Subject: Self-driving mist disinfection robot, 200 a year

We hire out cleaning machines to prayer halls, exhibition halls and terminals. We need a self-driving robot that spreads disinfectant as a dry mist between visitors and also shows them messages on a touch screen. We'd take 200 a year.

One batch from our dosing station is 23.8 L of water-based quaternary ammonium solution, and the robot must take it in one filling. We need at least 1.5 L of mist an hour, fine enough to leave carpet dry, and 5 hours on a charge. The tank must come off full without spilling. A careless refill must not reach the electronics.

It has to pass 600 mm aisles and fit our transport cases, 600 x 600 x 1,450 mm inside. Empty, it may weigh 50 kg at most. It should travel at 1 m/s, climb 1 in 20 ramps with a full tank, cross 3 mm floor joints, and stop within 1 m from full speed on a damp floor.

People kneel, and tables stand about, so it must see low obstacles and table edges ahead. Our halls have infrared ceiling markers for finding position. Our chargers end in a 5.5 x 2.5 mm barrel plug and give 5 A. We want an emergency stop to ISO 13850, within reach of a standing attendant, that cuts both travel and mist.

Hire units have a hard life. Crews lift them by whatever they can hold, and visitors lean on them. Our workshop has hand tools only.

We can pay about USD 7,500 each, with your tooling spread over the first three years.

## Design

**What the hall asks of the machine**

The robot is estimated at 44 kg dry, so about 68 kg or 665 N with 23.8 L aboard. A 1 in 20 ramp takes 33 N and rolling on carpet about 20 N. A push at the crown, 1,270 mm up, tips a full robot sideways over its tyre at 100 N at most (665 x 190 / 1,270), and sooner because the tyre is sprung. No larger steady push can act on the frame there. Crews may also lift all 665 N by the crown.

**1. Where 24 kg of liquid goes**

Spread over the whole base, the batch would lie about 100 mm deep above the boards, with a free surface half a metre long. On top of the frame it would raise the centre of mass. I stand a separate mist unit, 312 x 224 mm, on the base inside an open loop frame. The liquid stays near the drive axle and the tank lifts out.

The unit rests on a folded tray and four 16 mm posts screwed to the chassis, so the plastic covers carry none of it. The rear posts stand only 22 mm behind the tank's middle. Two folded retainers therefore hold the unit, and ties at 490 mm height join them to the uprights.

**2. Mist that leaves carpet dry**

Pressure nozzles need a pump and throw larger drops that settle. Ultrasonic discs at 1.7 MHz make drops of about 3 µm at the surface (0.34 x capillary wavelength), though these grow by merging. Six 15 W discs need to give 0.25 L/h each.

They lie under about 36 mm of liquid in a basin. A blower carries the mist up an 80 mm riser through the middle of the tank to four spouts. A duct outside the tank would add width.

**3. A feed that fails shut**

A pump would need control, and a fault in that control could flood the basin. I use a float valve in the tank's outlet. A 0.4 N spring and the liquid keep it shut, so a full tank can be lifted off. The sinking float pushes it open.

The filler cap is airtight, and the tank draws air only through a breather that ends 10 mm above the working level. If the valve weeps, the liquid covers that mouth and the feed stops. An overflow pipe 10 mm higher leads to a 1.1 L catch bottle. Raised rims round the post holes and the service opening under the deck keep spills out of the base.

**4. Grip on uneven floors**

Two drive wheels in the middle let the robot turn on the spot, and five casters carry the rest. Rigid drive wheels would lose contact when the casters bridge a hollow. Each wheel therefore sits on a trailing arm with 6 degrees of swing each way, about 10 mm at the tyre.

- The spring gives 155 N (11.9 N/mm x 13 mm). Through the 64:100 lever this is 99 N, and the wheel's own weight brings it to about 120 N. Over the full travel it runs from about 68 to 170 N.
- The ramp needs 53 N, or 1.9 N m at each 140 mm wheel. The hub motors are rated at 5 N m, so there is no gearbox to buy or service.
- A 3 mm joint asks about 130 N at the front casters from rest. The motors give 143 N at rated torque, but the tyres need a friction of 0.54 (130 / 240), still to be tested dry.
- In a hollow the tyres leave the casters up to 529 N (665 - 2 x 68). Two alone would carry 265 N each of their 300 N if they shared it evenly; the uneven share must be worked out, and may ask for stronger casters.

**5. A frame for leaning, lifting and reading**

A vertical loop at the front edge would put the screen ahead of the front casters. Leaning the loop back by 15 degrees brings the centre of the screen's face 65 mm behind the axle, 1,171 mm up, and tilts it towards a standing reader.

The uprights are 22 x 68 mm hollow 6063-T6 extrusions. The 100 N side push gives each 52 N m at its foot (50 N x 1.04 m), about 19 MPa in the full section and under 30 MPa at the cable slot, or 90 MPa at a hole's edge (x 3) against a yield of about 170 MPa. The section is set by cable room and screw threads. A bent tube joins the tops, and six ribs in the crown straddle it, so an even lift puts about 111 N on each.

**6. Seeing kneeling people and table edges**

A laser scanner looks through a slot about 107 mm up, over about 170 degrees. Two depth cameras look 25 degrees upward. With their 80 degree field they see the floor from 0.9 m on, and at 0.25 m they still see up to 767 mm, a table's edge. A ranging sensor looks ahead from the head. An upward camera reads the ceiling markers.

**7. Power, stop and cables**

- The iron phosphate pack holds 768 Wh (25.6 V x 30 Ah).
- The stop button on the crown has two contacts, each in the coil circuit of one of two 30 A relays in series. Opening them cuts drives and mist, while the computer stays on.
- A charging plug in its socket also holds the relays open.
- Head power and stop wires climb the left upright, and data climbs the right. Motor leads have a loop for the arm's travel. The mist unit's lead passes the deck through a gland and unplugs at the unit.

**Making 200 a year within the price**

- **Chassis:** A356, sand cast and milled. Die-casting tools would not pay back over 600 pieces, and a weldment would need many separate bosses. Walls are 6 mm with 2 degrees of draft.
- **Arms, clevises, brackets:** 6061, milled. Pins and bushes are turned.
- **Uprights and trims:** cut from extrusions. One upright serves both sides.
- **Covers, mist housing, nozzle, baffle, grips:** injection moulded, because their laps, rims and bosses would otherwise be hand work. The covers' open ends lean 3 degrees so that the moulds shut without rubbing.
- **Camera pod:** printed in PA12, which saves a mould with angled slides.
- **Tank:** rotomoulded HDPE with HDPE fittings welded in.
- **Tray, retainers, hatch, panels:** laser cut, and folded where needed.
- **Bought:** motors, casters, dampers, battery, sensors, computer, screen, discs, blower.

**Assembly**

1. Screw the casters and both wheel sets to the chassis.
2. Fit boards, computer, battery and hatch.
3. Bolt on feet and uprights, then lead the head's cables through.
4. Fit chin with sensors, shell, belly pan, crown beam, head and trims.
5. Fit deck, posts, ties and the cradle of tray and retainers.
6. Lower in the mist housing, then fit catch bottle, tank, strainer, cap and nozzle.

For service, nozzle and tank lift off by hand, and the valve unscrews from below with a pin spanner. The overflow pipe pulls out to drain the basin. The battery comes out downward after six pan screws and six hatch screws, with the robot drained and laid over. Its leads plug into the main board, so mist unit, tray and deck must come off first.

**Check against the brief**

| Target | Verdict |
|---|---|
| 23.8 L in one filling | Met at rest: it stands at about 825 mm, at the full mark and 23 mm under the breather's end (848 - 825). On a refill the half litre left in the tank lifts it to about 834 mm, 14 mm under that end; in a tank 17 mm lower it would run down into the basin, so each tank's height must be checked. Driving with a full tank is to be tested |
| 1.5 L/h, dry carpet | To be tested. The solution's maker must say whether visitors may breathe drops this fine; release waits for that |
| 5 h on a charge | To be tested: 5.5 h at an estimated 140 W. But the units are rated at 125 W in all and rolling at 1 m/s takes 20 W, which leaves 9 W of the allowed 154 W (768 / 5) for losses. These must be worked out, and the pack may have to grow |
| Tank off without spilling | To be tested: the valve shuts by itself, and the tank can tilt by 12 degrees before it spills through the breather (23 mm at 108 mm from the middle), but after a refill by only 7 (14 mm) |
| Spills kept from electronics | To be tested |
| 600 mm aisle and case | Met as drawn: 516 x 500 x 1,288 mm; turning on the spot takes about 660 mm. To be checked again with the wider stance and the contact edge |
| 50 kg empty | To be weighed: 44 kg estimated |
| 1 m/s | Met: 1.2 m/s (163 turns a minute x 0.44 m) |
| 1 in 20 ramp, full | Torque met: 1.9 of 5 N m. Grip to be tested: the tyres need a friction of about 0.2 |
| 3 mm joints | To be tested; on a damp floor they must be taken rolling |
| Stop within 1 m | To be tested: about 0.8 m with a full tank at a friction of 0.3 (62 N on 68 kg) |
| Low obstacles, table edges | Covered ahead, at floor level from 0.9 m on; nearer, things under the scanner's 107 mm can be missed, and the contact edge must catch them. To be tested |
| Ceiling markers | To be tested in your halls |
| Charger plug | Plug and current met: a 5.5 x 2.5 mm socket for 10 A takes your 5 A. I still need your chargers' voltage: the pack takes about 29 V (8 x 3.65) |
| Stop to ISO 13850 | Cuts travel and mist, from about 1,270 mm up, within a standing attendant's reach. One relay alone cuts the mist, which must be fed through both; conformity to be tested |
| Leaning | Missed: the uprights stay under 90 MPa even at a hole's edge, but a sideways push of 65 N at the crown, or less because the tyres are sprung, tips the empty robot (432 x 190 / 1,270). To the front or rear it tips sooner still, over the casters. Wheels and casters must stand as far out as a 600 mm aisle allows, which still holds less than 102 N (432 x 300 / 1,270); if a visitor's lean, still to be measured, is stronger, feet must fold out at each halt. The frame must be checked for the greater push, and the crown stay up, as the riser needs the room below the head when the tank is lifted out |
| Lifting by the crown | To be tested. Other holds, such as the base's rim, trims and spouts, aren't worked out: each must carry the robot or offer no grip |
| Hand tools | Met: screws, clips and a pin spanner. The front trims are screwed to the uprights through holes in their faces, as glued ones would have to be cut off. The screen is glued into the crown front, which unscrews with it |
| USD 7,500 | Not costed. Served by the printed pod, extruded trims, common uprights, sand casting and bought hub motors |

Trade-offs I accept, save where I name a change:

- Nothing holds the wheels once the drives are off, so the robot creeps on a ramp and must park on the level. Both drive wheels need brakes that close without power, at some weight and cost, and that open by hand, so that a stopped robot can be pushed off anyone it has pinned.
- Tyre load does not grow with the liquid, and braking lightens the tyres.
- There is no bumper and no view to the rear. A contact edge round the base must open both relays, and the speed for backing and turning be tested against it.
- About half a litre stays below the valve's seat.
- The catch bottle must be emptied at each refill.

The model that follows doesn't have the wider stance, the feet, the brakes, the contact edge and the mist's feed through both relays yet. Next:

1. Measure how hard visitors lean, then draw and test stance, brakes, contact edge, mist feed and, if the lean asks for them, the feet; release waits for them.
2. Work out the caster loads, the power losses and the other holds, weigh and cost the changed robot, and run the tests still open in the table; release waits for these too.

design.py (build123d, millimetres) builds the pieces and their assembly, and ends with product, the parts list, where each made piece names the folder of its shop programs. Its other words: bodies: what moves as one, the first standing still; joins: how the copies of a body hold; joints: a tree, each at 0 in the pose drawn; holds_by: the pair that keeps a setting, or hand, or load; stops: copies that meet at the end of a range; loops: pins that close a linkage; followers: pushed along until they touch; rolls: how it runs on the floor; springs: their two ends; order: each copy with the way it comes from, and how far; show: about six seconds of the product at work; comes_out: pulls right out; along: threaded on before the wire is fixed; in_place: wound, tied or threaded where it sits; carries: the load of its use; yearly: how many are made in a year; spec: the ratings, loads, sizes and flows of such a product; drives: what moves each axis; tools: tool points with their payload; harnesses: wires and cables with their ends, holds and runs, cut to length. Part 1 of 4:

FILE: design.py
"""Mist disinfection robot: a two-wheel carrier with a leaning loop frame, and a 23.8 L ultrasonic mist unit."""
from functools import cache
from math import asin, atan, cos, radians, sin, sqrt, tan

from build123d import *


SIDES = (-1, 1)
CLEAR = {3: 3.4, 4: 4.5, 5: 5.5, 6: 6.6}  # ISO 273 medium
CORE = {3: 2.5, 4: 3.3, 5: 4.2, 6: 5, 8: 6.8}  # tap drills
PILOT = {2.9: 2.3, 3.5: 2.8, 4.2: 3.3}  # for thread-forming screws
CLINCH_HOLE, STANDOFF_HOLE = 5.4, 4.2  # self-clinching M4 nut and M3 standoff
LEAD_IN = 0.5
PANEL_PLAY = 0.2  # of a threaded bush in its panel hole
DOWEL_D, DOWEL_L, DOWEL_OUT, DOWEL_SEAT = 4, 16, 6, 4.03  # ISO 2338: pressed into one piece, sliding in the other

# Base covers
WALL, DRAFT, SEAM_GAP = 3, 1, 0.3
INNER_R, ROOT_R = WALL / 2, 1  # in the covers' inside corners, and at the feet of bosses and lips
SHUT_OFF = 3  # the covers' open ends lean by this to their pull, so that the mould's halves shut without rubbing
BASE_HALF, REAR_Y, REAR_R = 258, 256, 105
SKIRT_Z, SEAM_Z, SHELL_TOP, RIDGE_Z = 32, 98, 180, 232
BILGE_R, SHOULDER_R, SHELL_DRAFT, SHELL_WALL = 84, 12, 1.2, 3.5
FLARE = [(-88, 240), (-35, SHELL_TOP), (34, SHELL_TOP)]  # control points from the upright's back to the deck
DECK_HALF, DECK_SPAN, DECK_RADII, DECK_H, DECK_WALL, DECK_SLOPE = 240, (38, 238), (30, 88), 14, 2.5, 40
GASKET_T, GASKET_GAP, GASKET_W = 3, 2, 10  # foam, squeezed by a third
DECK_Z = SHELL_TOP + GASKET_GAP
DECK_TOP = DECK_Z + DECK_H
HATCHWAY, HATCHWAY_RADII, COAMING_Z = (180, 74, 199), (20, 50), 190  # service opening under the deck, with a rim that keeps liquid out
DECK_SCREWS, DECK_SEAT, RIVET_NUT_D, RIVET_NUT_HEAD = [(207, 72), (190, 190), (70, 62), (70, 214)], 4, 6, (9, 0.8)
DECK_FOOT = SHELL_TOP + RIVET_NUT_HEAD[1]
POST_HOLE, UPSTANDS = 20, (RIDGE_Z + 1.5, SHELL_TOP + 5)
LAP_H, LAP_SKIRT, PAN_TONGUE, LAP_T, CHIN_TONGUE = 5, 2.4, 1.5, 2, (148, 212)  # the shell laps over tongues of the pan and the chin
GATE_FLAT, GATE_KEY = 0.9, 40  # at the shell's rear rim its gate is cut off flush, and the full wall comes down to it through a gap in the pan's tongue
PAN_SCREWS, PAN_HOLE = [(53.5, -138), (200, 108), (98, 222)], 5  # M4, with room for the scatter of the pan's shrinkage
WHEEL_OPENING, CASTER_OPENING = (126, 220, -76, 76), 94
GLAND_AT, REAR_FITTING_X, REAR_FITTING_Z, REAR_THREADS = (100, 188), 120, 140, (16, 12)

# Loop frame: x across, y up along the uprights, z forward from the seam between black and white
LEAN, ARCH_Y = 15, -230
ARCH = Plane((0, ARCH_Y, 0), x_dir=(1, 0, 0), z_dir=(0, -cos(radians(LEAN)), sin(radians(LEAN))))
LOOP = ARCH.location
LOOP_BACK = LOOP * Rot(0, 180, 0)
PULL_LEAN = LEAN - SHUT_OFF
SHELL_PULL = Vector(0, sin(radians(PULL_LEAN)), cos(radians(PULL_LEAN)))
LOOP_HALF, WINDOW_HALF, LOOP_DEPTH, REVEAL = 254, 223, 72, 2
LOWER_SEAM, UPPER_SEAM, CROWN_TOP = 300, 1130, 1315
SILL = RIDGE_Z / cos(radians(LEAN))
FACE_H, FACE_R, BEVEL, TRIM_WALL = 18, 13, 13, 2
CROWN_FLAT, CROWN_DROP, CROWN_R, CROWN_SWEEP = 112, 22, 104, 520
WINDOW_TOP, WINDOW_R, WINDOW_RISE, SILL_R = 1244, 60, 12, 42
HEAD_BOTTOM, HEAD_HALVES, HEAD_RADII, HEAD_BEVEL, HEAD_TAPER = 1140, (133, 109), (14, 32), 5, 24
BEZEL, BEZEL_T = [(97, 1152, 20), (124, 1272, 14)], 2
SCREEN_Y, SCREEN_GLASS, SCREEN_CASE = 1208, (155, 87), (165, 100, 5)  # 7 inch panel
LENS_AT, LENS_D = (-99, 1243), 9
RANGER_NOSE, RANGER_CASE, RANGER_T = 6, (-14, 2.5, -4, 8), 4  # the ranging sensor behind that lens
CHIN_BOTTOM, CHIN_H, CHIN_R, CHIN_CREST, CHIN_CREASE = 35, 60, 80, 235, 180
SLOT_LOW = [(0, 91), (200, 96), (248, 122)]  # the scanner slot's lower edge: middle, start of the curl, tip
SLOT_HIGH = [(0, 103), (195, 107), (248, 138)]
SLOT_BRIDGES, BRIDGE_W = (-155, -108, 108, 155), 6
CHIN_BOSSES, CHIN_SEAT = [(62, 140), (124, 140)], 22
POD_HALF, POD_NOSE, POD_CORNER, POD_FLOOR, POD_TOP, POD_SLOPE, POD_WALL = 126, -232, -206, 190, 247, 14, 2
POD_SCREWS, POD_SEAT, SHELF_OPENING = [(22, 214)], 16, (46, 84, 192, 224)
POD_PORTS, POD_PORT_D = [(15, 206)], 5
CAMERA_AT, CAMERA_SPLAY, CAMERA_SIZE, CAMERA_WINDOW = (64, -202.5, 231), 12, (68, 14, 11), (64, 12)
CAMERA_PITCH = 25  # they see from 15 degrees down to 65 up: the floor from 0.9 m on, a table's edge to within 0.25 m
CAMERA_LUGS, LUG_T, CAMERA_BACK = [(-12, -11), (12, -11)], 2, -CAMERA_SIZE[2] / 2
PUCK_D, PUCK_H, PUCK_BACK, PUCK_WINDOW = 62, 18, 33, (40, 6)
STOP_X, STOP_BACK, STOP_TRAVEL, STOP_SAG = 90, 46, 4, 0.1  # on the crown's curve, a palm's room from the marker camera

# Inside the loop
UPRIGHT_X, UPRIGHT_SIZE, UPRIGHT_WALL, UPRIGHT_R, UPRIGHT_SPAN = 227.5, (22, 68), 2.5, 9, (186, 1180)
RIB_AT, RIB_SIZE = 17, (8, 12)
TRIM_SCREW_X, TRIM_PITCH, TRIM_HOLE, END_WALL, NUT_BAR = 6, 350, 5, 6, (8, 12)
FOOT_ROWS, TRAY_ROWS, BEAM_ROWS = (205, 238), (521, 750, 990), (1095, 1118)
CABLE_SLOT, CABLE_SLOT_W = (205, 245), 16
FOOT_X, FOOT_Y, FOOT_TOP, FOOT_T, FOOT_FILLET = 170, (-172, -104), 234, 10, 5
FOOT_SCREWS = [(x, y) for x in (181, 204) for y in (-160, -116)]
FOOT_DOWELS = [(192.5, y) for y in (-166, -110)]
BEAM_SIZE, BEAM_WALL, BEAM_SPAN, BEAM_R = (15, 20), 1.5, (1080, 1266), 68
BEAM_X = UPRIGHT_X + UPRIGHT_WALL + BEAM_SIZE[0] / 2
BEAM_BACK = UPRIGHT_SIZE[1] / 2
SADDLES, SADDLE_FOOT, SADDLE_FRONT = (70, 110, 162), 1246, 26
BEAM_SCREWS, CROWN_SCREWS = [(x, BEAM_SPAN[1]) for x in SADDLES[::2]], [(150, 1287), (92, 1238)]
DISPLAY_AT, DISPLAY_SIZE, DISPLAY_HOLES, DISPLAY_BACK = (22, 1210), (100, 64), (92, 56), 58
SPEAKER_AT, SPEAKER_D, AERIAL_AT = (-58, 1204), 40, (-20, 1286)

# Chassis
CAST_WALL, CAST_DRAFT, CAST_R = 6, 2, 4
FLANGE_Z, FLANGE_TOP, BAY_TOP, BOARD_Z, WELL_TOP, ROOF_T = 70, 76, 136, 141, 160, 6
SHELL_SEATS = [((198, 56), WELL_TOP, 16, SHELL_TOP), ((150, -88), WELL_TOP, 68, RIDGE_Z), ((205, 150), FLANGE_TOP, 100, SHELL_TOP)]  # place, foot and length of each spacer, and the shell's top there
SHELL_SCREWS = [seat[0] for seat in SHELL_SEATS]
FIXTURE_HOLES = [(53.5, -185), (222, 116), (126, 222)]
FLANGE, GATE_EDGE = [(236, -200, 10), (236, 236, 92)], 234.5
BAY = (-92, 92, -114, 208)
WELL_X, WELL_Y, PEDESTAL = (85, 229), (-112, 88), (146, -193)
LEAD_NOTCH, NOTCH_Z, PORT_D = (80, 124, -16, 16), 142, 22
BATTERY_PORT, BATTERY_SLOT, GROMMET_T = (24, 184), (36, 22), 2  # 32 x 18 inside its grommet: the pack's XT90 plug, 21 x 10, passes
POSTS, POST_D, POST_STUD = [(112, -94), (144, 22)], 16, 11
PLATE_SCREWS = [(160, -156), (160, -132)]
PLATE_T, PLATE_EARS, PLATE_EAR_END = 3, (44, 138), 129
PLATE_OUTLINE = [(32, -238, 6), (32, -186), (168, -186, 3), (168, -124, 3), (146, -124, 3), (104, -164, 20)]
SCANNER_Y, SCANNER_SIZE, SCANNER_HOLES, SCANNER_Z = -214, 48, 38, (95, 118)
BATTERY_SIZE, BATTERY_Y, PAD_SIZE, PAD_GAP, PAD_Y = (164, 300, 80), 47, (150, 30, 5), 3.5, 108
SIDE_PAD_Z, END_PAD_Z = 87, 107  # where the bay's sloping walls squeeze the pads as far as the hatch does
BATTERY_Z = BAY_TOP - CAST_WALL - PAD_GAP - BATTERY_SIZE[2]
HATCH_T, HATCH_FLANGE = 2, 20
HATCH_SCREWS = [(x, y) for x in (-68, 0, 68) for y in (-121, 213)]
MAIN_AT, MAIN_SIZE = (0, 116), (160, 120)
MAIN_HOLES = [(x, y) for x in (-74, 0, 74) for y in (-54, 54)]
DRIVE_AT, DRIVE_SIZE, DRIVE_HOLES = (41, 6), (76, 66), (66, 56)
COMPUTER_AT, COMPUTER_SIZE, COMPUTER_HOLES = (0, -72), (110, 66, 30), (124, 50)
RESISTOR_AT, RESISTOR_SIZE, RESISTOR_HOLES, RESISTOR_FOOT = (152, 122), (65, 47, 26), (35, 37), 3.5
BOARD_T, BOARD_HOLE = 1.6, 3.2
WELL_TIE, BAY_TIE, ROOF_TIES, MOUNT_H = (56, 114), (126, 120), [(-131, 48), (-131, -82)], 4.2

# Running gear
WHEEL_D, WHEEL_W, TRACK = 140, 45, 380
AXLE_Z = WHEEL_D / 2
CASTERS = [(-107, -167), (0, -167), (107, -167), (-162, 180), (162, 180)]
CASTER_D, CASTER_W, TRAIL, CASTER_PLATE, CASTER_HOLES, CASTER_T = 50, 18, 17, 56, 42, 2.5
# Hub motor and suspension
HUB_R, STATOR_R, STACK, SLOTS, POLES = 58, 49, 22, 27, 30
BEARING, BEARING_Z = (17, 35, 10), (-20, 8)  # 6003
AXLE_D, AXLE_FLAT, AXLE_END = 16, 7, -63
ARM_X, ARM_W, PIVOT, EYE, SWING = 148, 24, (-100, 54), (-36, 56), 6  # the arms trail, so driving presses the tyres down and braking doesn't lift the body
ARM = [(-111, 43, 10), (-111, 65, 10), (-16, 65, 6), (-13, 86, 10), (15, 86, 14), (15, 43, 14)]
PIN_D, PIN_PLAY, PIN_HEAD, CLIP = 8, 0.04, (12, 2), (7, 14, 0.9)  # DIN 6799
BUSH_D, BUSH_L, BUSH_FLANGE, BUSH_BORE = 10, 10, (16, 1.5), PIN_D + 0.03  # the bore closes to size as the bush is pressed in
CLEVIS_GAP = ARM_W + 2 * BUSH_FLANGE[1] + 0.2
CLEVIS_W, CLEVIS_Y, CLEVIS_BOTTOM, CLEVIS_THROAT, CLEVIS_ROW = 46, (-128, -88), 43, -115, -121.5
CLEVIS_SCREWS, CLEVIS_DOWELS, CLEVIS_LUG = [(8.5, CLEVIS_ROW)], [(18, CLEVIS_ROW)], (149, 175, -132, -111)
TONGUE, FORK_GAP, FORK_L = 8, 8.2, 26
STRUT_L, STRUT_D, SEAT_D, ROD_D, EYE_D, DAMPER_BORE = 122, 16, 28, 6, 14, (12, 100)
STROKE = round((EYE[0] - PIVOT[0]) * sin(radians(SWING)), 1)
SPRING_SPAN, SPRING_D, SPRING_WIRE, SPRING_FREE, SPRING_COILS = (16, 66), 27, 3, 63, 5
SEAT_T, BUFFER_H, GLAND_L, PISTON_L, COLLAR_H = 3, 8, 8, 6, 6
COLLAR_D, COLLAR_THREAD = 18, (56, 88)  # M18 x 1, proud of the body: the collar's bore of 16.9 passes over the upper eye, 16.1 across its corners
BRACKET = [(27, 0), (27, 7), (9, 7, 3.5), (9, 27, 8), (-9, 27, 8), (-9, 7, 3.5), (-27, 7), (-27, 0)]
BRACKET_SCREWS, BRACKET_POCKET = [(0, -20), (0, 20)], (18, 10)
BRACKET_EYE = EYE[1] + STRUT_L - WELL_TOP

# Mist unit
UNIT_W, UNIT_D, UNIT_R, UNIT_DRAFT = 312, 224, 55, 0.6
UNIT_Z, UNIT_SEAM, UNIT_TOP = 236, 419, 855
TANK_WALL, TANK_EDGE = 3.5, 9
FULL_MARK, FULL_Z = (16, 6, 0.8), 825  # a raised pip on the tank's front
STRIP_W, STRIP_SPAN, STRIP_R, STRIP_T = 112, (440, 803), 32, 2
GRIP_SIZE, GRIP_Z, GRIP_DEPTH, GRIP_R = (98, 66), 763, 22, 26
RISER_D, RISER_WALL, NOZZLE_Z = 80, 3, 897
SPOUT_ROWS = [(14, 44, 30), (70, 48, 26), (126, 43, 19), (182, 36, 12)]  # radius, width, thickness
SPOUT_ROOT, SPOUT_RISE, SPOUT_REACH = 24, 22, 176
SPOUTS, NOZZLE_D, NOZZLE_H, NOZZLE_WALL, NOZZLE_DOME = 4, 82, 59, 2, 18
FILL_AT, CAP_D, CAP_T = (84, 0), 72, 3.5
COVER_SIZE, COVER_R = (256, 168, 5), 27
PANEL_Z, PANEL_SIZE, PANEL_T, PANEL_R, KNOB_Y, LAMP_Y = 336, (146, 108), 2, 9, -14, 29
KNOB_D, KNOB_H, KNOB_SWEEP, LEVELS, DIAL_R, TICK = 42, 18, 135, 6, 31, (5, 0.3)
KNOB_DISH = (22, 0.8)
INDEX_R, INDEX_D = 15, 2  # the dot that the dial is read by
RETAINER_X, RETAINER_EDGE, RETAINER_Y, RETAINER_TOP, SHEET_T = 167, 106, (-118, 78), 590, 2
TIE_Z, TIE_H, TIE_Y, TIE_KNEE, TIE_SCREWS = 490, 26, (-108, -36), 198, [(182, -6), (182, 6)]
# Inside and behind the mist unit
RETAINER_WING, WING_Z, RETAINER_SCREWS = 30, 272, [(-80, 254), (40, 254)]
EAR_LEG = 25
CUSHION_SIZE, CUSHION_Z = (60, 20, 10), 560
TRAY_T, TRAY_LIPS, HEAD_HOLE = 2, (30, 11), 9
EDGE_BREAK = 0.3  # on the cut edges that a hand meets
PLINTH, PLINTH_Z, SOCKET_Z, KEY_R = 16, 409, 408, 86
BASIN, BASIN_Z = (118, 68), 341
FLOOR_Z = BASIN_Z - WALL
DISCS, DISC_CIRCLE, DISC_D, DISC_SEAL, DISC_PORT = 6, 28, 20, (25, 4), 16
CLAMP_D, CLAMP_T, CLAMP_CIRCLES, CLAMP_Z = 92, 3, (14, 37), FLOOR_Z - 3.4  # four screws round each disc; the clamp stops on their bosses with the rings squeezed by a fifth
PORT_RIM, PORT_RIB, BASIN_BOSS = (22, 9), 2.4, (8, 6)  # a rim over each ring, ribbed to its four bosses, keeps the floor flat on it
BAFFLE_R, BAFFLE_MOUTH, BAFFLE_H, BAFFLE_FOOT, BAFFLE_WALL, AIR_SLOT = 54, 44.5, 66, 2, 1.8, (15, 50)
TOWER_X, TOWER_SIZE, TOWER_TOP, BLOWER_HOLES = -86, (22, 32), 402, 42
BLOWER_D, BLOWER_AT = 72, (18, -46)
LEVEL_SWITCHES = {(-62, -48): 0, (-62, 48): 6, (-98, -46): 21}  # by their rise: the first stops the discs, the second asks for a refill, the third reports a flood
DRAIN_AT, DRAIN_SOCKET, DRAIN_BORE, DRAIN_SPIGOT, DRAIN_Z = (52, 50), (16, 12), 9.5, 14, 304
OVERFLOW_D, OVERFLOW_BORE, OVERFLOW_H, OVERFLOW_RING = 20, 11, 52, (13, 1.5)  # its mouth stands 20 over the working level, above the wave of a hard start
HOSE_D, HOSE_BORE, HOSE_R, HOSE_Z, HOSE_GRIP = 18, 13, 40, 256, 18
BOTTLE_Y, BOTTLE_SIZE, BOTTLE_R, BOTTLE_WALL, BOTTLE_NECK = 176, (132, 76, 124), 12, 2, (38, 12)  # 1.1 L; it takes all that the basin holds
BOTTLE_HOLES, BOTTLE_LUG, BOTTLE_BOSS, BOTTLE_VENT = 148, (18, 3), (20, 8), 6
BOTTLE_SCREWS = [(side * BOTTLE_HOLES / 2, 0) for side in SIDES]
HOSE_END = BOTTLE_Y - BOTTLE_SIZE[1] / 2 - 2
COCK_THREAD, COCK_Z, COCK_BORE, COCK_BODY, COCK_L, COCK_PLUG, COCK_HANDLE = (13.2, 1.337), 11, 8, 20, 33, 13, (18, 4, 8)  # G1/4, with a tail for a 10 mm hose
OUTLET_AT, OUTLET_D, OUTLET_FLANGE, OUTLET_H, OUTLET_SEAT = (88, 44), 36, (42, 2), 12, (31, 4)
VALVE_THREAD, VALVE_HEAD, VALVE_RECESS, SPANNER_HOLES = (24, 1.5), (30, 4), (18, 9), (12, 2.5, 1.8)
SEAT_Z, SEAT_BORE, GUIDE_D, FEED_HOLES = 15, 8, 3.1, (3.1, 3, 1.6)
STEM_D, STEM_NECK, STEM_FOOT, STEM_COLLAR, STEM_Z, VALVE_WASHER = 2.9, 2, (14, 1.5), (3.5, 4), -1, (11, 2)
VALVE_SPRING_D, VALVE_SPRING_WIRE, VALVE_SPRING_FREE, VALVE_SPRING_COILS = 4.2, 0.25, 14, 8  # 0.4 N on the shut seat: 6 times the full tank's pressure
SEAL_T, SEAL_GAP, STRETCH = 2, 1.6, 0.97  # flat silicone rings, squeezed by a fifth, and under size where they grip
FLOAT_ARM, VALVE_ARM, FLOAT_SIZE, FLOAT_R, FLOAT_DROP, FLOAT_RISE, LEVER_SIZE, YOKE_SIZE = 74, 8, (50, 30), 6, 10, 9.2, (14, 8), (25, 12)
YOKE_BORE, LEVER_BORE = 3.1, 3.2
FLOAT_PIVOT = (OUTLET_AT[0], OUTLET_AT[1] - VALVE_ARM,  # the dropped float lies on the basin's floor
               round(BASIN_Z + FLOAT_R + (FLOAT_ARM + FLOAT_SIZE[0] / 2 - FLOAT_R) * sin(radians(FLOAT_DROP)) + (LEVER_SIZE[1] / 2 + FLOAT_SIZE[1] - FLOAT_R) * cos(radians(FLOAT_DROP)), 1))
BOTTOM_Z, BOTTOM_LUG, BOTTOM_SCREWS = 242, (154.6, 30, 268), [(-18, 259), (18, 259)]
MIST_AT, MIST_SIZE, MIST_HOLES, STANDOFF_H = (20, -45), (160, 84), (150, 74), 8
CONVERTER_AT, CONVERTER_SIZE, CONVERTER_HOLES = (-20, 56), (74, 60, 32), 72
INLET_AT, VENTS, VENT_D = (90, 290), [(x, z) for x in range(-90, -10, 12) for z in (286, 298, 310)], 6
SPIGOT_L, RISER_HOLE = 24, RISER_D + 0.4
CAP_THREAD, CAP_PLUG, CAP_WELL, CAP_RIB = (60, 3), 15, (50, 15), 8
BREATHER_AT, BREATHER_D, BREATHER_WALL, BREATHER_TOP = (-108, 0), 12, 1.8, 848  # the tank's only air inlet, as the cap is airtight
BREATHER_TIP, BREATHER_MOUTH = (9, 6, 45), 383  # 10 over the working level, 10 under the overflow
FILL_D, FILL_BORE, NECK_FLANGE, NECK_LEDGE, NECK_L, NECK_THREAD = 66, 57, (CAP_D, 2), (50, 20), 23, 13
NECK_VENTS, NECK_VENT_D, NECK_VENT_Z = 4, 5, -14.5  # above the strainer: they let air out as the tank fills
STRAINER_RIM, STRAINER_SIZE = (56, 1), (48, 60)
POT_TAB = 7.8  # from the shaft, as on 16 mm potentiometers
POT_SHAFT, POT_FLAT, KNOB_LIFT, KNOB_RECESS, KNOB_BORE, KNOB_SCREW_Z = 6, 1.5, 1, (16, 4), 14, 9


# ---------------------------------------------------------------- sketches and outer bodies


def level(z):
    return Plane.XY.offset(z)


def patch(plane, x0, x1, y0, y1, r=0):
    """A rectangle by its edges, with round corners."""
    with BuildSketch(plane) as s:
        with Locations(((x0 + x1) / 2, (y0 + y1) / 2)):
            Rectangle(abs(x1 - x0), abs(y1 - y0))
        if r:
            fillet(s.vertices(), r)
    return s.sketch


def outline(plane, corners):
    """A polygon through (x, y) or (x, y, corner radius)."""
    points = [c[:2] for c in corners]
    turn = sum(a[0] * b[1] - a[1] * b[0] for a, b in zip(points, points[1:] + points[:1]))
    with BuildSketch(plane) as s:
        Polygon(*(points if turn > 0 else points[::-1]), align=None)
        for x, y, r in (c for c in corners if len(c) == 3):
            fillet(s.vertices().sort_by_distance((x, y, 0))[0], r)
    return s.sketch


def symmetric(plane, half):
    return outline(plane, half + [(-c[0], *c[1:]) for c in reversed(half)])


def discs(plane, spots, d):
    with BuildSketch(plane) as s:
        with Locations(*spots):
            Circle(d / 2)
    return s.sketch


def turned(profile):
    """The half section of a round piece, from (radius, z)."""
    return outline(Plane.XZ, profile)


def ring(r0, r1, z0, z1):
    return patch(Plane.XZ, r0, r1, z0, z1)


def strip(plane, points, t):
    """The section of a folded sheet: points run along one face, the metal lies to their left, bends have an inner radius of t."""
    spots = [Vector(p) for p in points]
    ways = [(b - a).normalized() for a, b in zip(spots, spots[1:])]
    near, far = [], []
    for spot, a, b in zip(spots, ways[:1] + ways, ways + ways[-1:]):
        across = spot + Vector(0, 0, 1).cross(a + b) * (t / (1 + a.dot(b)))
        turn = a.cross(b).Z
        radii = ((), ()) if abs(turn) < 1e-9 else ((2 * t,), (t,)) if turn > 0 else ((t,), (2 * t,))
        near.append((spot.X, spot.Y, *radii[0]))
        far.append((across.X, across.Y, *radii[1]))
    return outline(plane, near + far[::-1])


def polar(radius, count, start=0):
    return [(radius * cos(radians(start + k * 360 / count)), radius * sin(radians(start + k * 360 / count))) for k in range(count)]


def shifted(spots, by):
    return [(x + by[0], y + by[1]) for x, y in spots]


def block(plane, size, at=(0, 0), r=0):
    """A rectangle by its size and middle."""
    return patch(plane, at[0] - size[0] / 2, at[0] + size[0] / 2, at[1] - size[1] / 2, at[1] + size[1] / 2, r)


def oval(plane, size, at=(0, 0), grow=0):
    with BuildSketch(plane) as s:
        with Locations(at):
            SlotOverall(size[0] + 2 * grow, size[1] + 2 * grow)
    return s.sketch


def pairs(spots):
    """Each place, and its mirror image across the robot."""
    return [(side * x, y) for side in SIDES for x, y in spots]


def grid(dx, dy, at=(0, 0)):
    return [(at[0] + i * dx / 2, at[1] + j * dy / 2) for i in SIDES for j in SIDES]


def creases(part, *ends):
    """The edges at which a body's faces meet at an angle, but for those in the planes of its open ends."""
    normals = {}
    for face in part.faces():
        for e in face.edges():
            normals.setdefault(e, []).append(face.normal_at(e @ 0.5))
    return [e for e, ways in normals.items() if ways[0].get_angle(ways[-1]) > 20 and not any(end.contains(e @ 0.5, 0.01) for end in ends)]


def broken(sheet, t):
    """A sheet piece with the edges of its outline broken on both faces."""
    holes = [e for face in sheet.faces() for wire in face.inner_wires() for e in wire.edges()]
    with BuildPart() as p:
        add(sheet)
        chamfer([e for e in creases(p.part) if abs(e.length - t) > 0.01 and not any(e.center() == h.center() for h in holes)], EDGE_BREAK)
    return p.part


def seam_plane(along, way):
    """The leaning end of a cover of the loop, whose outside is toward +z; the cover lies above (1) or below (-1) it."""
    return Plane((0, along, 0), x_dir=(1, 0, 0), z_dir=(0, way, -tan(radians(SHUT_OFF))))


def base_plan(z, inset):
    return symmetric(level(z), [(BASE_HALF - inset, -2 * BASE_HALF + inset, REAR_R - inset), (BASE_HALF - inset, REAR_Y - inset, REAR_R - inset)])


@cache
def pan_body(wall=0):
    swell = BILGE_R - sqrt(BILGE_R**2 - (SKIRT_Z + BILGE_R - SEAM_Z) ** 2)
    with BuildPart() as p:
        extrude(base_plan(SKIRT_Z + wall, wall - swell), 2 * BILGE_R)
        fillet(p.edges().group_by(Axis.Z)[0], BILGE_R - wall)
        split(bisect_by=level(SEAM_Z), keep=Keep.BOTTOM)
        split(bisect_by=ARCH.offset(-SEAM_GAP), keep=Keep.BOTTOM)
    return p.part


@cache
def shell_body(wall=0):
    """The white base above its seam, which sweeps up into both uprights."""
    top = ARCH.from_local_coords((0, LOWER_SEAM + 2 * SHOULDER_R, -LOOP_DEPTH))
    with BuildPart() as p:
        with BuildSketch(Plane.YZ):
            with BuildLine():
                outer = Bezier((top.Y, top.Z), *FLARE, mode=Mode.PRIVATE)
                flare = Spline([outer @ (k / 8) + (outer % (k / 8)).rotate(Axis.Z, -90) * wall for k in range(9)], tangents=(outer % 0, outer % 1))
                Polyline(flare @ 1, (2 * REAR_Y, SHELL_TOP - wall), (2 * REAR_Y, 0), (2 * ARCH_Y, 0), (2 * ARCH_Y, top.Z), flare @ 0)
            make_face()
        extrude(amount=2 * BASE_HALF, both=True)
        extrude(base_plan(SEAM_Z, wall), top.Z, taper=SHELL_DRAFT, mode=Mode.INTERSECT)
        fillet([e for e in p.edges() if e.bounding_box().min.Z > SEAM_Z + 1 and e.bounding_box().min.Z < RIDGE_Z], SHOULDER_R - wall)
        flank = WINDOW_HALF + wall - SILL_R * tan(radians(DRAFT))
        extrude(symmetric(Plane.XZ, [(flank, RIDGE_Z - wall, SILL_R + wall), (flank + RIDGE_Z * tan(radians(DRAFT)), 2 * RIDGE_Z)]), 3 * ARCH_Y, both=True, mode=Mode.SUBTRACT)
        end, front = Plane(LOOP_BACK * seam_plane(LOWER_SEAM, -1).location), ARCH.offset(-SEAM_GAP)
        extrude(block(end, (4 * BASE_HALF, 4 * LOOP_DEPTH)), -LOOP_DEPTH, mode=Mode.SUBTRACT)
        split(bisect_by=front, keep=Keep.BOTTOM)
        if wall:
            fillet(creases(p, end, front, level(SEAM_Z)), wall / 2)
    return p.part


def deck_plan(z, inset):
    return symmetric(level(z), [(DECK_HALF - inset, DECK_SPAN[0] + inset, DECK_RADII[0] - inset), (DECK_HALF - inset, DECK_SPAN[1] - inset, DECK_RADII[1] - inset)])


@cache
def deck_body(wall=0):
    with BuildPart() as p:
        extrude(deck_plan(DECK_Z, wall / cos(radians(DECK_SLOPE))), DECK_H - wall, taper=DECK_SLOPE)
        fillet(p.edges().group_by(Axis.Z)[-1], 20 - wall)
    return p.part


@cache
def chin_body(wall=0):
    """A cushion on the loop's lower end, cut back to a bevelled shelf round the window."""
    rings = []
    for angle in range(0, 81, 10):
        f = cos(radians(angle)) - 0.02 * sin(radians(angle))
        low, high = (BASE_HALF - 1 - wall) * f, (LOOP_HALF - REVEAL - 1 - wall) * f
        bottom = CHIN_CREST - (CHIN_CREST - CHIN_BOTTOM - wall) * f
        rings.append(symmetric(level((CHIN_H - wall) * sin(radians(angle))), [(low, bottom, (CHIN_R - wall) * f * (2.4 - 1.4 * f)), (high, LOWER_SEAM + 50)]))
    funnel = [patch(level(z), -half, half, y - 1.4 * wall, 2 * LOWER_SEAM, r + wall) for z, half, y, r in (
        (0, WINDOW_HALF + 1.2 * wall, SILL, SILL_R), (CHIN_H, WINDOW_HALF + 1.2 * wall + CHIN_H * BEVEL / FACE_H, CHIN_CREASE, SILL_R + CHIN_H))]
    with BuildPart() as p:
        loft(rings)
        loft(funnel, ruled=True, mode=Mode.SUBTRACT)
        split(bisect_by=seam_plane(LOWER_SEAM, -1))
        if wall == WALL:
            fillet(creases(p, seam_plane(LOWER_SEAM, -1), Plane.XY), INNER_R)
    return p.part


def crown_outline(plane, inset):
    return symmetric(plane, [(LOOP_HALF - inset, UPPER_SEAM - 60), (LOOP_HALF - inset, CROWN_TOP - CROWN_DROP - 0.9 * inset, CROWN_R - inset), (CROWN_FLAT, CROWN_TOP - inset, CROWN_SWEEP)])


def crown_window(plane, side, top, head):
    """The opening under the crown, widened by so much at its sides, at its top and round the head."""
    return symmetric(plane, [(WINDOW_HALF + side, UPPER_SEAM - 90), (WINDOW_HALF + side, WINDOW_TOP + top, WINDOW_R + top),
                             (HEAD_HALVES[0] - 0.8 * head, WINDOW_TOP + top, HEAD_RADII[0] + head), (HEAD_HALVES[1] - 0.8 * head, HEAD_BOTTOM + head, HEAD_RADII[1] - head)])


@cache
def crown_front_body(wall=0):
    with BuildPart() as p:
        extrude(crown_outline(Plane.XY, REVEAL + wall), FACE_H - wall, taper=2 * DRAFT)
        fillet([e for e in p.edges().group_by(Axis.Z)[-1] if e.bounding_box().max.Y > UPPER_SEAM], FACE_R - wall)
        loft([crown_window(Plane.XY, 1.2 * wall, 1.2 * wall, wall), crown_window(level(FACE_H), BEVEL + 1.2 * wall, BEVEL + 1.2 * wall, HEAD_BEVEL + wall)], ruled=True, mode=Mode.SUBTRACT)
        split(bisect_by=seam_plane(UPPER_SEAM, 1))
        if wall == WALL:
            fillet(creases(p, seam_plane(UPPER_SEAM, 1), Plane.XY), INNER_R)
    return p.part


@cache
def crown_back_body(wall=0):
    """Built with its outside toward +z; it is turned over about y to go on the loop."""
    with BuildPart() as p:
        extrude(crown_outline(Plane.XY, wall), LOOP_DEPTH - wall, taper=DRAFT)
        fillet([e for e in p.edges().group_by(Axis.Z)[-1] if e.bounding_box().max.Y > UPPER_SEAM], SHOULDER_R - wall)
        lean = wall + LOOP_DEPTH * tan(radians(DRAFT))
        loft([crown_window(Plane.XY, wall, wall, wall), crown_window(level(LOOP_DEPTH), lean, WINDOW_RISE + wall, HEAD_TAPER + wall)], ruled=True, mode=Mode.SUBTRACT)
        split(bisect_by=seam_plane(UPPER_SEAM, 1))
        if wall == WALL:
            fillet(creases(p, seam_plane(UPPER_SEAM, 1), Plane.XY), INNER_R)
    return p.part


def shelf_plane():
    """The chin's sloping top, on which the camera pod stands."""
    return Plane(ARCH.from_local_coords((0, SILL, 0)), x_dir=(1, 0, 0), z_dir=ARCH.y_dir * CHIN_H + ARCH.z_dir * (SILL - CHIN_CREASE))


@cache
def pod_body(wall=0):
    half, corner = POD_HALF - wall, POD_CORNER + wall
    with BuildPart() as p:
        with BuildSketch(level(POD_FLOOR)) as s:
            with BuildLine():
                ThreePointArc((-half, corner), (0, POD_NOSE + wall), (half, corner))
                Polyline((half, corner), (half, -150 - wall), (-half, -150 - wall), (-half, corner))
            make_face()
            fillet(s.vertices(), 22 - wall)
        extrude(amount=POD_TOP - POD_FLOOR - wall, taper=POD_SLOPE)
        fillet(p.edges().group_by(Axis.Z)[-1], 4 - wall)
        split(bisect_by=shelf_plane())
        split(bisect_by=ARCH.offset(1))
    return p.part


def unit_plan(z, inset):
    return block(level(z), (UNIT_W - 2 * inset, UNIT_D - 2 * inset), r=UNIT_R - inset)


def plinth_plan(z, inset):
    """The front corners are rounder than the rear ones, so the tank seats one way only."""
    x, y = UNIT_W / 2 - inset, UNIT_D / 2 - inset
    return symmetric(level(z), [(x, -y, KEY_R - inset), (x, y, UNIT_R - inset)])


@cache
def grip_pocket(grow=0):
    """The hand hollow in the tank's side, sunk along -z and standing out in front of it."""
    lead = 2 * WALL
    with BuildPart() as p:
        extrude(block(level(lead), (GRIP_SIZE[0] + 2 * grow, GRIP_SIZE[1] + 2 * grow), (0, GRIP_Z), GRIP_R + grow), -(lead + GRIP_DEPTH + grow), taper=8)
        fillet(p.edges().group_by(Axis.Z)[0], 8 + grow)
    return p.part


def tank_side(side):
    return Plane((side * UNIT_W / 2, 0, 0), x_dir=(0, side, 0), z_dir=(side, 0, 0))


@cache
def tank_body(wall=0):
    with BuildPart() as p:
        extrude(unit_plan(UNIT_SEAM + wall, wall), UNIT_TOP - UNIT_SEAM - 2 * wall)
        fillet(p.edges().group_by(Axis.Z)[-1], TANK_EDGE - wall)
        fillet(p.edges().group_by(Axis.Z)[0], 4 - wall)
        extrude(plinth_plan(PLINTH_Z + wall, PLINTH + wall), UNIT_SEAM - PLINTH_Z)
        fillet(p.edges().group_by(Axis.Z)[0], 6 - wall)
        fillet(p.faces().filter_by(Plane.XY).sort_by(Axis.Z)[1].inner_wires()[0].edges(), 3 + wall)
        with Locations(*[tank_side(side).location for side in SIDES]):
            add(grip_pocket(wall), mode=Mode.SUBTRACT)
        if not wall:
            extrude(oval(Plane.XZ.offset(UNIT_D / 2), FULL_MARK, (0, FULL_Z)), FULL_MARK[2], taper=55)
    return p.part


@cache
def housing_body(wall=0):
    """The mist unit's foot, with a socket for the tank and the basin sunk into its top."""
    height = UNIT_SEAM - UNIT_Z
    with BuildPart() as p:
        extrude(unit_plan(UNIT_Z, wall - height * tan(radians(UNIT_DRAFT))), height - wall, taper=UNIT_DRAFT)
        extrude(plinth_plan(UNIT_SEAM, PLINTH - 4 - wall), SOCKET_Z - wall - UNIT_SEAM, taper=20, mode=Mode.SUBTRACT)
        extrude(block(level(SOCKET_Z), (2 * (BASIN[0] + wall), 2 * (BASIN[1] + wall)), r=14 + wall), BASIN_Z - wall - SOCKET_Z, taper=DRAFT, mode=Mode.SUBTRACT)
        fillet(p.edges().filter_by_position(Axis.Z, BASIN_Z - wall - 0.1, BASIN_Z - wall + 0.1), 1.5 + wall)
    return p.part


def housing_face(side, x, z):
    """On the housing's front (-1) or back (1), with z outward."""
    lean = tan(radians(UNIT_DRAFT))
    return Plane((x, side * (UNIT_D / 2 + (UNIT_SEAM - z) * lean), z), x_dir=(-side, 0, 0), z_dir=(0, side, lean))


def rear_face(side):
    lean = tan(radians(SHELL_DRAFT))
    return Plane((side * REAR_FITTING_X, REAR_Y - (REAR_FITTING_Z - SEAM_Z) * lean, REAR_FITTING_Z), x_dir=(-1, 0, 0), z_dir=(0, 1, lean))


def crown_face(x, back):
    """On top of the crown, in the crown back's own frame."""
    lean = tan(radians(DRAFT))
    flat = CROWN_FLAT - CROWN_SWEEP * tan(atan(CROWN_DROP / (LOOP_HALF - CROWN_FLAT)) / 2)
    slope = asin(max(0, x - flat) / CROWN_SWEEP)
    return Plane((-x, CROWN_TOP - back * lean - CROWN_SWEEP * (1 - cos(slope)), back), x_dir=(-cos(slope), -sin(slope), 0), z_dir=(-sin(slope), cos(slope), lean))


def on_upright(along, across):
    """y and z of a place on an upright's inner face."""
    spot = ARCH.from_local_coords((0, along, across - BEAM_BACK))
    return spot.Y, spot.Z


def camera_place(side):
    """With z along the line of sight."""
    return Location((side * CAMERA_AT[0], *CAMERA_AT[1:]), (0, 0, side * CAMERA_SPLAY)) * Rot(90 - CAMERA_PITCH, 0, 0)


def spout_height(r):
    return SPOUT_ROOT + r * tan(radians(SPOUT_RISE))


@cache
def spout(wall=0):
    way = (cos(radians(SPOUT_RISE)), 0, sin(radians(SPOUT_RISE)))
    with BuildPart() as p:
        loft([block(Plane((r, 0, spout_height(r)), x_dir=(0, 1, 0), z_dir=way), (w - 2 * wall, t - 2 * wall), r=0.46 * t - wall) for r, w, t in SPOUT_ROWS])
    return p.part


# ---------------------------------------------------------------- chassis and suspension

BOARD_BOSSES = shifted(MAIN_HOLES, MAIN_AT) + pairs(grid(*DRIVE_HOLES, DRIVE_AT))
COMPUTER_BOSSES = grid(*COMPUTER_HOLES, COMPUTER_AT)
CASTER_BOSSES = [spot for at in CASTERS for spot in grid(CASTER_HOLES, CASTER_HOLES, at)]
CLEVIS_BOSSES = pairs(shifted(pairs(CLEVIS_SCREWS), (ARM_X, 0)))
CLEVIS_SEATS = pairs(shifted(pairs(CLEVIS_DOWELS), (ARM_X, 0)))
RESISTOR_SCREWS = grid(*RESISTOR_HOLES, RESISTOR_AT)
BRACKET_BOSSES = pairs(shifted(BRACKET_SCREWS, (ARM_X, EYE[0])))
BOSS_H, CASTER_BOSS_H = 5, 3  # the casters' bosses are low enough to be fed through the flange
CHASSIS_THREADS = [  # size, places, top, bottom
    (3, BOARD_BOSSES + COMPUTER_BOSSES, BOARD_Z, BAY_TOP - CAST_WALL),
    (4, pairs(PLATE_SCREWS + SHELL_SCREWS[:2]), WELL_TOP, WELL_TOP - ROOF_T - BOSS_H),
    (5, BRACKET_BOSSES, WELL_TOP, WELL_TOP - ROOF_T - BOSS_H),
    (6, pairs(FOOT_SCREWS), WELL_TOP, WELL_TOP - ROOF_T - BOSS_H),
    (8, pairs(POSTS), WELL_TOP, WELL_TOP - ROOF_T - BOSS_H),
    (4, HATCH_SCREWS + RESISTOR_SCREWS + pairs(PAN_SCREWS + SHELL_SCREWS[2:]), FLANGE_TOP, FLANGE_Z),
    (5, CASTER_BOSSES, FLANGE_TOP + CASTER_BOSS_H, FLANGE_Z),
    (5, CLEVIS_BOSSES, FLANGE_TOP + BOSS_H, FLANGE_Z),
]


@cache
def chassis_humps(wall=0, below=0):
    """The battery bay and both wheel wells, each with its pedestal; with a wall, the rooms inside them."""
    z = FLANGE_Z - below
    i, roof = wall - below * tan(radians(CAST_DRAFT)), ROOF_T if wall else 0
    well = [(WELL_X[0] + i, WELL_Y[1] - i, 16 - i), (WELL_X[0] + i, WELL_Y[0] + i, 16 - i), (PEDESTAL[0] + i, WELL_Y[0] + i, 8 + i),
            (PEDESTAL[0] + i, PEDESTAL[1] + i, 16 - i), (WELL_X[1] - i, PEDESTAL[1] + i, 16 - i), (WELL_X[1] - i, WELL_Y[1] - i, 16 - i)]
    plans = [(patch(level(z), BAY[0] + i, BAY[1] - i, BAY[2] + i, BAY[3] - i, 14 - i), BAY_TOP - wall)]
    plans += [(outline(level(z), [(side * x, y, r) for x, y, r in well]), WELL_TOP - roof) for side in SIDES]
    humps = []
    for plan, top in plans:
        with BuildPart() as p:
            extrude(plan, top - z, taper=CAST_DRAFT)
            if wall or top < WELL_TOP:
                fillet(p.edges().group_by(Axis.Z)[-1], CAST_R - 1)
        humps.append(p.part)
    return humps


@cache
def roof_bosses():
    with BuildPart() as p:
        for size, spots, top, _ in CHASSIS_THREADS:
            if top == WELL_TOP:
                extrude(discs(level(top - ROOF_T), spots, 2 * size + 4), -BOSS_H, taper=10)
    return p.part


@cache
def clevis_lugs(below=0):
    """A ledge in each pedestal completes the seat of the pivot clevis."""
    top = FLANGE_TOP + BOSS_H
    with BuildPart() as p:
        for side in SIDES:
            extrude(patch(level(top), side * CLEVIS_LUG[0], side * CLEVIS_LUG[1], *CLEVIS_LUG[2:], 3), FLANGE_Z - below - top, taper=-CAST_DRAFT)
    return p.part


@cache
def chassis_casting():
    with BuildPart() as p:
        extrude(symmetric(level(FLANGE_Z), FLANGE), FLANGE_TOP - FLANGE_Z, taper=CAST_DRAFT)
        add(chassis_humps())
        fillet(p.faces().filter_by(Plane.XY).sort_by(Axis.Z)[1].inner_wires()[0].edges(), CAST_R)
        add(chassis_humps(CAST_WALL), mode=Mode.SUBTRACT)
        add([roof_bosses(), clevis_lugs()])
        for size, spots, top, bottom in CHASSIS_THREADS:
            if FLANGE_TOP < top < WELL_TOP:
                extrude(discs(level(bottom + CAST_WALL), spots, 2 * size + 4), top - bottom - CAST_WALL, taper=10)
    return p.part


def make_chassis():
    with BuildPart() as p:
        add(chassis_casting())
        split(bisect_by=Plane.YZ.offset(GATE_EDGE), keep=Keep.BOTTOM)
        for size, spots, top, bottom in CHASSIS_THREADS:
            extrude(discs(level(top), spots, size), bottom - top, mode=Mode.SUBTRACT)
        extrude(discs(level(WELL_TOP), pairs([(ARM_X, EYE[0])]), PORT_D), -ROOF_T, mode=Mode.SUBTRACT)
        extrude(oval(level(BAY_TOP), BATTERY_SLOT, BATTERY_PORT), -CAST_WALL - 1, mode=Mode.SUBTRACT)
        extrude(discs(level(WELL_TOP), pairs(FOOT_DOWELS), DOWEL_SEAT), -ROOF_T, mode=Mode.SUBTRACT)
        extrude(discs(level(FLANGE_Z), CLEVIS_SEATS, DOWEL_SEAT), FLANGE_TOP + BOSS_H - FLANGE_Z, mode=Mode.SUBTRACT)
        extrude(discs(level(FLANGE_Z), pairs(FIXTURE_HOLES), CLEAR[6]), FLANGE_TOP - FLANGE_Z, mode=Mode.SUBTRACT)
        for side in SIDES:
            extrude(patch(level(WELL_TOP), side * LEAD_NOTCH[0], side * LEAD_NOTCH[1], *LEAD_NOTCH[2:], 6), NOTCH_Z - WELL_TOP, mode=Mode.SUBTRACT)
    return p.part


def make_battery_hatch():
    front, rear = BATTERY_Y - BATTERY_SIZE[1] / 2 - 2 * HATCH_T, BATTERY_Y + BATTERY_SIZE[1] / 2 + 2 * HATCH_T
    top, floor = FLANGE_Z - HATCH_T, BATTERY_Z - PAD_GAP - HATCH_T
    with BuildPart() as p:
        extrude(strip(Plane.YZ, [(front - HATCH_FLANGE, top), (front, top), (front, floor), (rear, floor), (rear, top), (rear + HATCH_FLANGE, top)], HATCH_T), BATTERY_SIZE[0] / 2, both=True)
        extrude(discs(level(top), HATCH_SCREWS, CLEAR[4]), HATCH_T, mode=Mode.SUBTRACT)
    return p.part


def make_battery_pad():
    with BuildPart() as p:
        extrude(block(Plane.XY, PAD_SIZE, r=8), PAD_SIZE[2])
    return p.part


def cross_bore(at, d, width):
    """A bore along x with a lead-in at each mouth."""
    r, half = d / 2, width / 2
    with BuildPart() as p:
        revolve(symmetric(Plane((0, *at)), [(half, 0), (half, r + LEAD_IN), (half - LEAD_IN, r)]), Axis((0, *at), (1, 0, 0)))
    return p.part


def make_swing_arm():
    with BuildPart() as p:
        extrude(outline(Plane.YZ, ARM), ARM_W / 2, both=True)
        for at, d in ((PIVOT, BUSH_D), ((0, AXLE_Z), AXLE_D), (EYE, PIN_D)):
            add(cross_bore(at, d, ARM_W), mode=Mode.SUBTRACT)
        extrude(block(Plane.XY, (FORK_GAP, FORK_L), (0, EYE[0]), 3.2), 2 * AXLE_Z, mode=Mode.SUBTRACT)
        extrude(discs(Plane.XY, [(0, 0)], 8), AXLE_Z, mode=Mode.SUBTRACT)  # set screw on the axle's flat
    return p.part


BUSH = [(BUSH_BORE / 2, BUSH_FLANGE[1]), (BUSH_FLANGE[0] / 2, BUSH_FLANGE[1]), (BUSH_FLANGE[0] / 2, 0), (BUSH_D / 2 + 0.02, 0),
        (BUSH_D / 2 + 0.02, 0.8 - BUSH_L), (BUSH_D / 2 - 0.3, -BUSH_L), (BUSH_BORE / 2, -BUSH_L)]


def make_pivot_bush():
    with BuildPart() as p:
        revolve(turned(BUSH))
    return p.part


def make_pivot_clevis():
    height = FLANGE_Z - CLEVIS_BOTTOM
    with BuildPart() as p:
        extrude(patch(level(CLEVIS_BOTTOM), -CLEVIS_W / 2, CLEVIS_W / 2, *CLEVIS_Y, 3), height)
        extrude(patch(level(CLEVIS_BOTTOM), -CLEVIS_GAP / 2, CLEVIS_GAP / 2, 0, CLEVIS_THROAT, 4.5), height, mode=Mode.SUBTRACT)
        for spots, d in ((CLEVIS_SCREWS, CLEAR[5]), (CLEVIS_DOWELS, DOWEL_D)):
            extrude(discs(level(CLEVIS_BOTTOM), pairs(spots), d), height, mode=Mode.SUBTRACT)
        add(cross_bore(PIVOT, PIN_D, CLEVIS_W), mode=Mode.SUBTRACT)
    return p.part


def pin_profile(grip):
    """A headed pin for an E-clip; its head bears at z = 0."""
    r, groove = (PIN_D - PIN_PLAY) / 2, grip + 0.2
    past = groove + CLIP[2] + 0.1
    return [(0, past + 2), (r - 0.5, past + 2), (r, past + 1.5), (r, past), (CLIP[0] / 2, past), (CLIP[0] / 2, groove), (r, groove),
            (r, 0), (PIN_HEAD[0] / 2, 0), (PIN_HEAD[0] / 2, -PIN_HEAD[1]), (0, -PIN_HEAD[1])]


def make_pivot_pin():
    with BuildPart() as p:
        revolve(turned(pin_profile(CLEVIS_W)))
    return p.part


def make_strut_pin():
    with BuildPart() as p:
        revolve(turned(pin_profile(ARM_W)))
    return p.part


def make_strut_spring():
    with BuildPart() as p:
        revolve(ring(SPRING_D / 2 - SPRING_WIRE, SPRING_D / 2, 0, SPRING_SPAN[1] - SPRING_SPAN[0]))
    return p.part


def make_strut_bracket():
    with BuildPart() as p:
        extrude(outline(Plane.YZ, BRACKET), ARM_W / 2, both=True)
        extrude(block(level(BRACKET[1][1]), (FORK_GAP, 2 * BRACKET[0][0])), STRUT_L, mode=Mode.SUBTRACT)
        extrude(discs(Plane.XY, [(0, 0)], BRACKET_POCKET[0]), BRACKET_POCKET[1], mode=Mode.SUBTRACT)
        extrude(discs(Plane.XY, BRACKET_SCREWS, CLEAR[5]), BRACKET_EYE, mode=Mode.SUBTRACT)
        add(cross_bore((0, BRACKET_EYE), PIN_D, ARM_W), mode=Mode.SUBTRACT)
    return p.part

def sensor_sheet():
    """Carries the scanner under its tongue and the chin on its two ears."""
    top, edge = WELL_TOP + PLATE_T, PLATE_OUTLINE[1][1]
    tip = ARCH.from_local_coords((0, PLATE_EAR_END, CHIN_SEAT))
    knee = tip.Y + (top - tip.Z) * tan(radians(LEAN))
    with BuildPart() as p:
        extrude(symmetric(level(WELL_TOP), PLATE_OUTLINE), PLATE_T)
        for x in (PLATE_EARS[0], -PLATE_EARS[1]):
            extrude(strip(Plane.YZ.offset(x), [(edge, top), (knee, top), (tip.Y, tip.Z)], PLATE_T), PLATE_EARS[1] - PLATE_EARS[0])
        extrude(discs(level(WELL_TOP), pairs(PLATE_SCREWS), CLEAR[4]), PLATE_T, mode=Mode.SUBTRACT)
        extrude(discs(level(WELL_TOP), grid(SCANNER_HOLES, SCANNER_HOLES, (0, SCANNER_Y)), CLEAR[3]), PLATE_T, mode=Mode.SUBTRACT)
        extrude(discs(ARCH.offset(CHIN_SEAT), pairs(CHIN_BOSSES), CLEAR[4]), -PLATE_T, mode=Mode.SUBTRACT)
    return p.part


def make_sensor_plate():
    """Its edges are broken, as the leads of the cameras and the head cross them."""
    return broken(sensor_sheet(), PLATE_T)


# ---------------------------------------------------------------- base covers
# A cover's "skin" is its outer body with the hollows and openings that are seen from outside.


@cache
def pan_hollows():
    with BuildPart() as p:
        extrude(discs(level(FLANGE_Z - WALL), pairs(PAN_SCREWS), 11), -FLANGE_Z, taper=-DRAFT)
        extrude(discs(level(FLANGE_Z - WALL), pairs(PAN_SCREWS), PAN_HOLE), WALL)
    return p.part


@cache
def gate_key(play=0):
    with BuildPart() as p:
        extrude(block(level(SEAM_Z), (GATE_KEY + 2 * play, 4 * WALL), (0, REAR_Y)), LAP_H + SEAM_GAP, taper=-3 * DRAFT)
    return p.part


@cache
def pan_tongue():
    """Rises from the pan's rim into the shell's rebate; its inner face runs out on the wall below."""
    inset = LAP_SKIRT + SEAM_GAP
    with BuildPart() as p:
        add(split(pan_body(WALL / 2), level(SEAM_Z - 2 * LAP_H), mode=Mode.PRIVATE))
        extrude(base_plan(SEAM_Z, inset), LAP_H, taper=3 * DRAFT)
        add(gate_key(SEAM_GAP), mode=Mode.SUBTRACT)
        extrude(base_plan(SEAM_Z + LAP_H, inset + PAN_TONGUE), -4 * LAP_H, taper=DRAFT, mode=Mode.SUBTRACT)
        split(bisect_by=ARCH.offset(-SEAM_GAP), keep=Keep.BOTTOM)
    return p.part


def make_belly_pan():
    with BuildPart() as p:
        add(pan_body())
        add(pan_body(WALL), mode=Mode.SUBTRACT)
        add(pan_tongue())
        add(extrude(discs(level(FLANGE_Z), pairs(PAN_SCREWS), 15.5), -FLANGE_Z, taper=-DRAFT, mode=Mode.PRIVATE) & pan_body(WALL / 2))
        add(pan_hollows(), mode=Mode.SUBTRACT)
        extrude(discs(level(SKIRT_Z), CASTERS, CASTER_OPENING), SEAM_Z, taper=-DRAFT, mode=Mode.SUBTRACT)
        for side in SIDES:
            extrude(patch(level(SKIRT_Z), side * WHEEL_OPENING[0], side * WHEEL_OPENING[1], *WHEEL_OPENING[2:], 12), SEAM_Z, taper=-DRAFT, mode=Mode.SUBTRACT)
    return p.part


def hatchway(z, grow):
    """A section of the service opening, which leans and narrows along the shell's pull."""
    rise, (half, front, rear) = z - SHELL_TOP, HATCHWAY
    lean, out = rise * tan(radians(PULL_LEAN)), grow - rise * tan(radians(2 * DRAFT))
    return symmetric(level(z), [(half + out, front + lean - out, HATCHWAY_RADII[0] + out), (half + out, rear + lean + out, HATCHWAY_RADII[1] + out)])


@cache
def shell_room():
    """The inside of the base shell, with its openings, less the pads for its spacers."""
    with BuildPart() as p:
        extrude(base_plan(SEAM_Z, LAP_SKIRT), LAP_H + SEAM_GAP, taper=SHELL_DRAFT)
        add(gate_key(), mode=Mode.SUBTRACT)
        add(shell_body(SHELL_WALL))
        split(bisect_by=ARCH.offset(-SEAM_GAP), keep=Keep.BOTTOM)
        loft([hatchway(SHELL_TOP - 2 * WALL, 0), hatchway(COAMING_Z, 0)], ruled=True)
        fillet(p.edges(Select.NEW), SHELL_WALL / 2 + WALL)
        for (x, y), top in zip(POSTS, UPSTANDS):
            extrude(discs(level(top), pairs([(x, y + 1)]), POST_HOLE), 4 * WALL, dir=-SHELL_PULL)
        for at, foot, length, top in SHELL_SEATS:
            extrude(discs(level(foot + length), pairs([at]), 10), top - foot - length, taper=-LEAN - DRAFT, mode=Mode.SUBTRACT)
    return p.part


@cache
def shell_skin():
    """Upstands round the service opening and round each post's hole keep spilt liquid out."""
    with BuildPart() as p:
        add(shell_body())
        loft([hatchway(SHELL_TOP - 1, WALL), hatchway(COAMING_Z, WALL)], ruled=True)
        fillet(p.edges(Select.NEW), SHELL_WALL / 2)
        for (x, y), top, root in zip(POSTS, UPSTANDS, (RIDGE_Z, SHELL_TOP)):
            extrude(discs(level(top), pairs([(x, y + 1)]), POST_HOLE + 5), top - root + 1, dir=-SHELL_PULL)
            fillet(p.edges(Select.NEW), min(SHELL_WALL / 2, top - root - LEAD_IN))
        extrude(patch(level(SEAM_Z), -BASE_HALF, BASE_HALF, REAR_Y - GATE_FLAT, REAR_Y + 1), LAP_H, dir=SHELL_PULL, mode=Mode.SUBTRACT)
    return p.part


def make_base_shell():
    with BuildPart() as p:
        add(shell_skin())
        add(shell_room(), mode=Mode.SUBTRACT)
        extrude(discs(level(SHELL_TOP), pairs(DECK_SCREWS), RIVET_NUT_D), -2 * WALL, mode=Mode.SUBTRACT)
        for at, foot, length, top in SHELL_SEATS:
            extrude(discs(level(top), pairs([at]), CLEAR[4]), foot + length - top, mode=Mode.SUBTRACT)
        for side, d in zip(SIDES, REAR_THREADS):
            extrude(discs(rear_face(side), [(0, 0)], d + PANEL_PLAY), -2 * WALL, mode=Mode.SUBTRACT)
    return p.part


BOTTLE_BOSSES = shifted(BOTTLE_SCREWS, (0, BOTTLE_Y))


@cache
def deck_hollows():
    with BuildPart() as p:
        extrude(discs(level(SHELL_TOP + DECK_SEAT), pairs(DECK_SCREWS), 10), DECK_H, taper=-DRAFT)
        fillet(p.edges().group_by(Axis.Z)[0], ROOT_R)
        extrude(discs(level(DECK_TOP), BOTTLE_BOSSES, PILOT[3.5]), -9, taper=DRAFT / 2)
    return p.part


def make_deck():
    with BuildPart() as p:
        add(deck_body())
        add(deck_body(DECK_WALL), mode=Mode.SUBTRACT)
        extrude(discs(level(DECK_FOOT), pairs(DECK_SCREWS), 14), DECK_TOP - DECK_FOOT - 1, taper=-DRAFT)
        fillet(p.edges(Select.NEW), DECK_WALL / 2)
        extrude(discs(level(DECK_TOP - 1), BOTTLE_BOSSES, 7.5), -10, taper=DRAFT)
        fillet(p.edges(Select.NEW), ROOT_R)
        add(deck_hollows(), mode=Mode.SUBTRACT)
        for spots, d in ((pairs(DECK_SCREWS), CLEAR[4]), ([GLAND_AT], 12 + PANEL_PLAY)):
            extrude(discs(level(SHELL_TOP), spots, d), 2 * DECK_H, mode=Mode.SUBTRACT)
    return p.part


def make_deck_gasket():
    with BuildPart() as p:
        extrude(deck_plan(0, 0), GASKET_T)
        extrude(deck_plan(0, GASKET_W), GASKET_T, mode=Mode.SUBTRACT)
    return p.part


def shell_flank(along):
    """Half the width inside the base shell, at its front edge."""
    return BASE_HALF - SHELL_WALL - (along * cos(radians(LEAN)) - SEAM_Z) * tan(radians(SHELL_DRAFT))
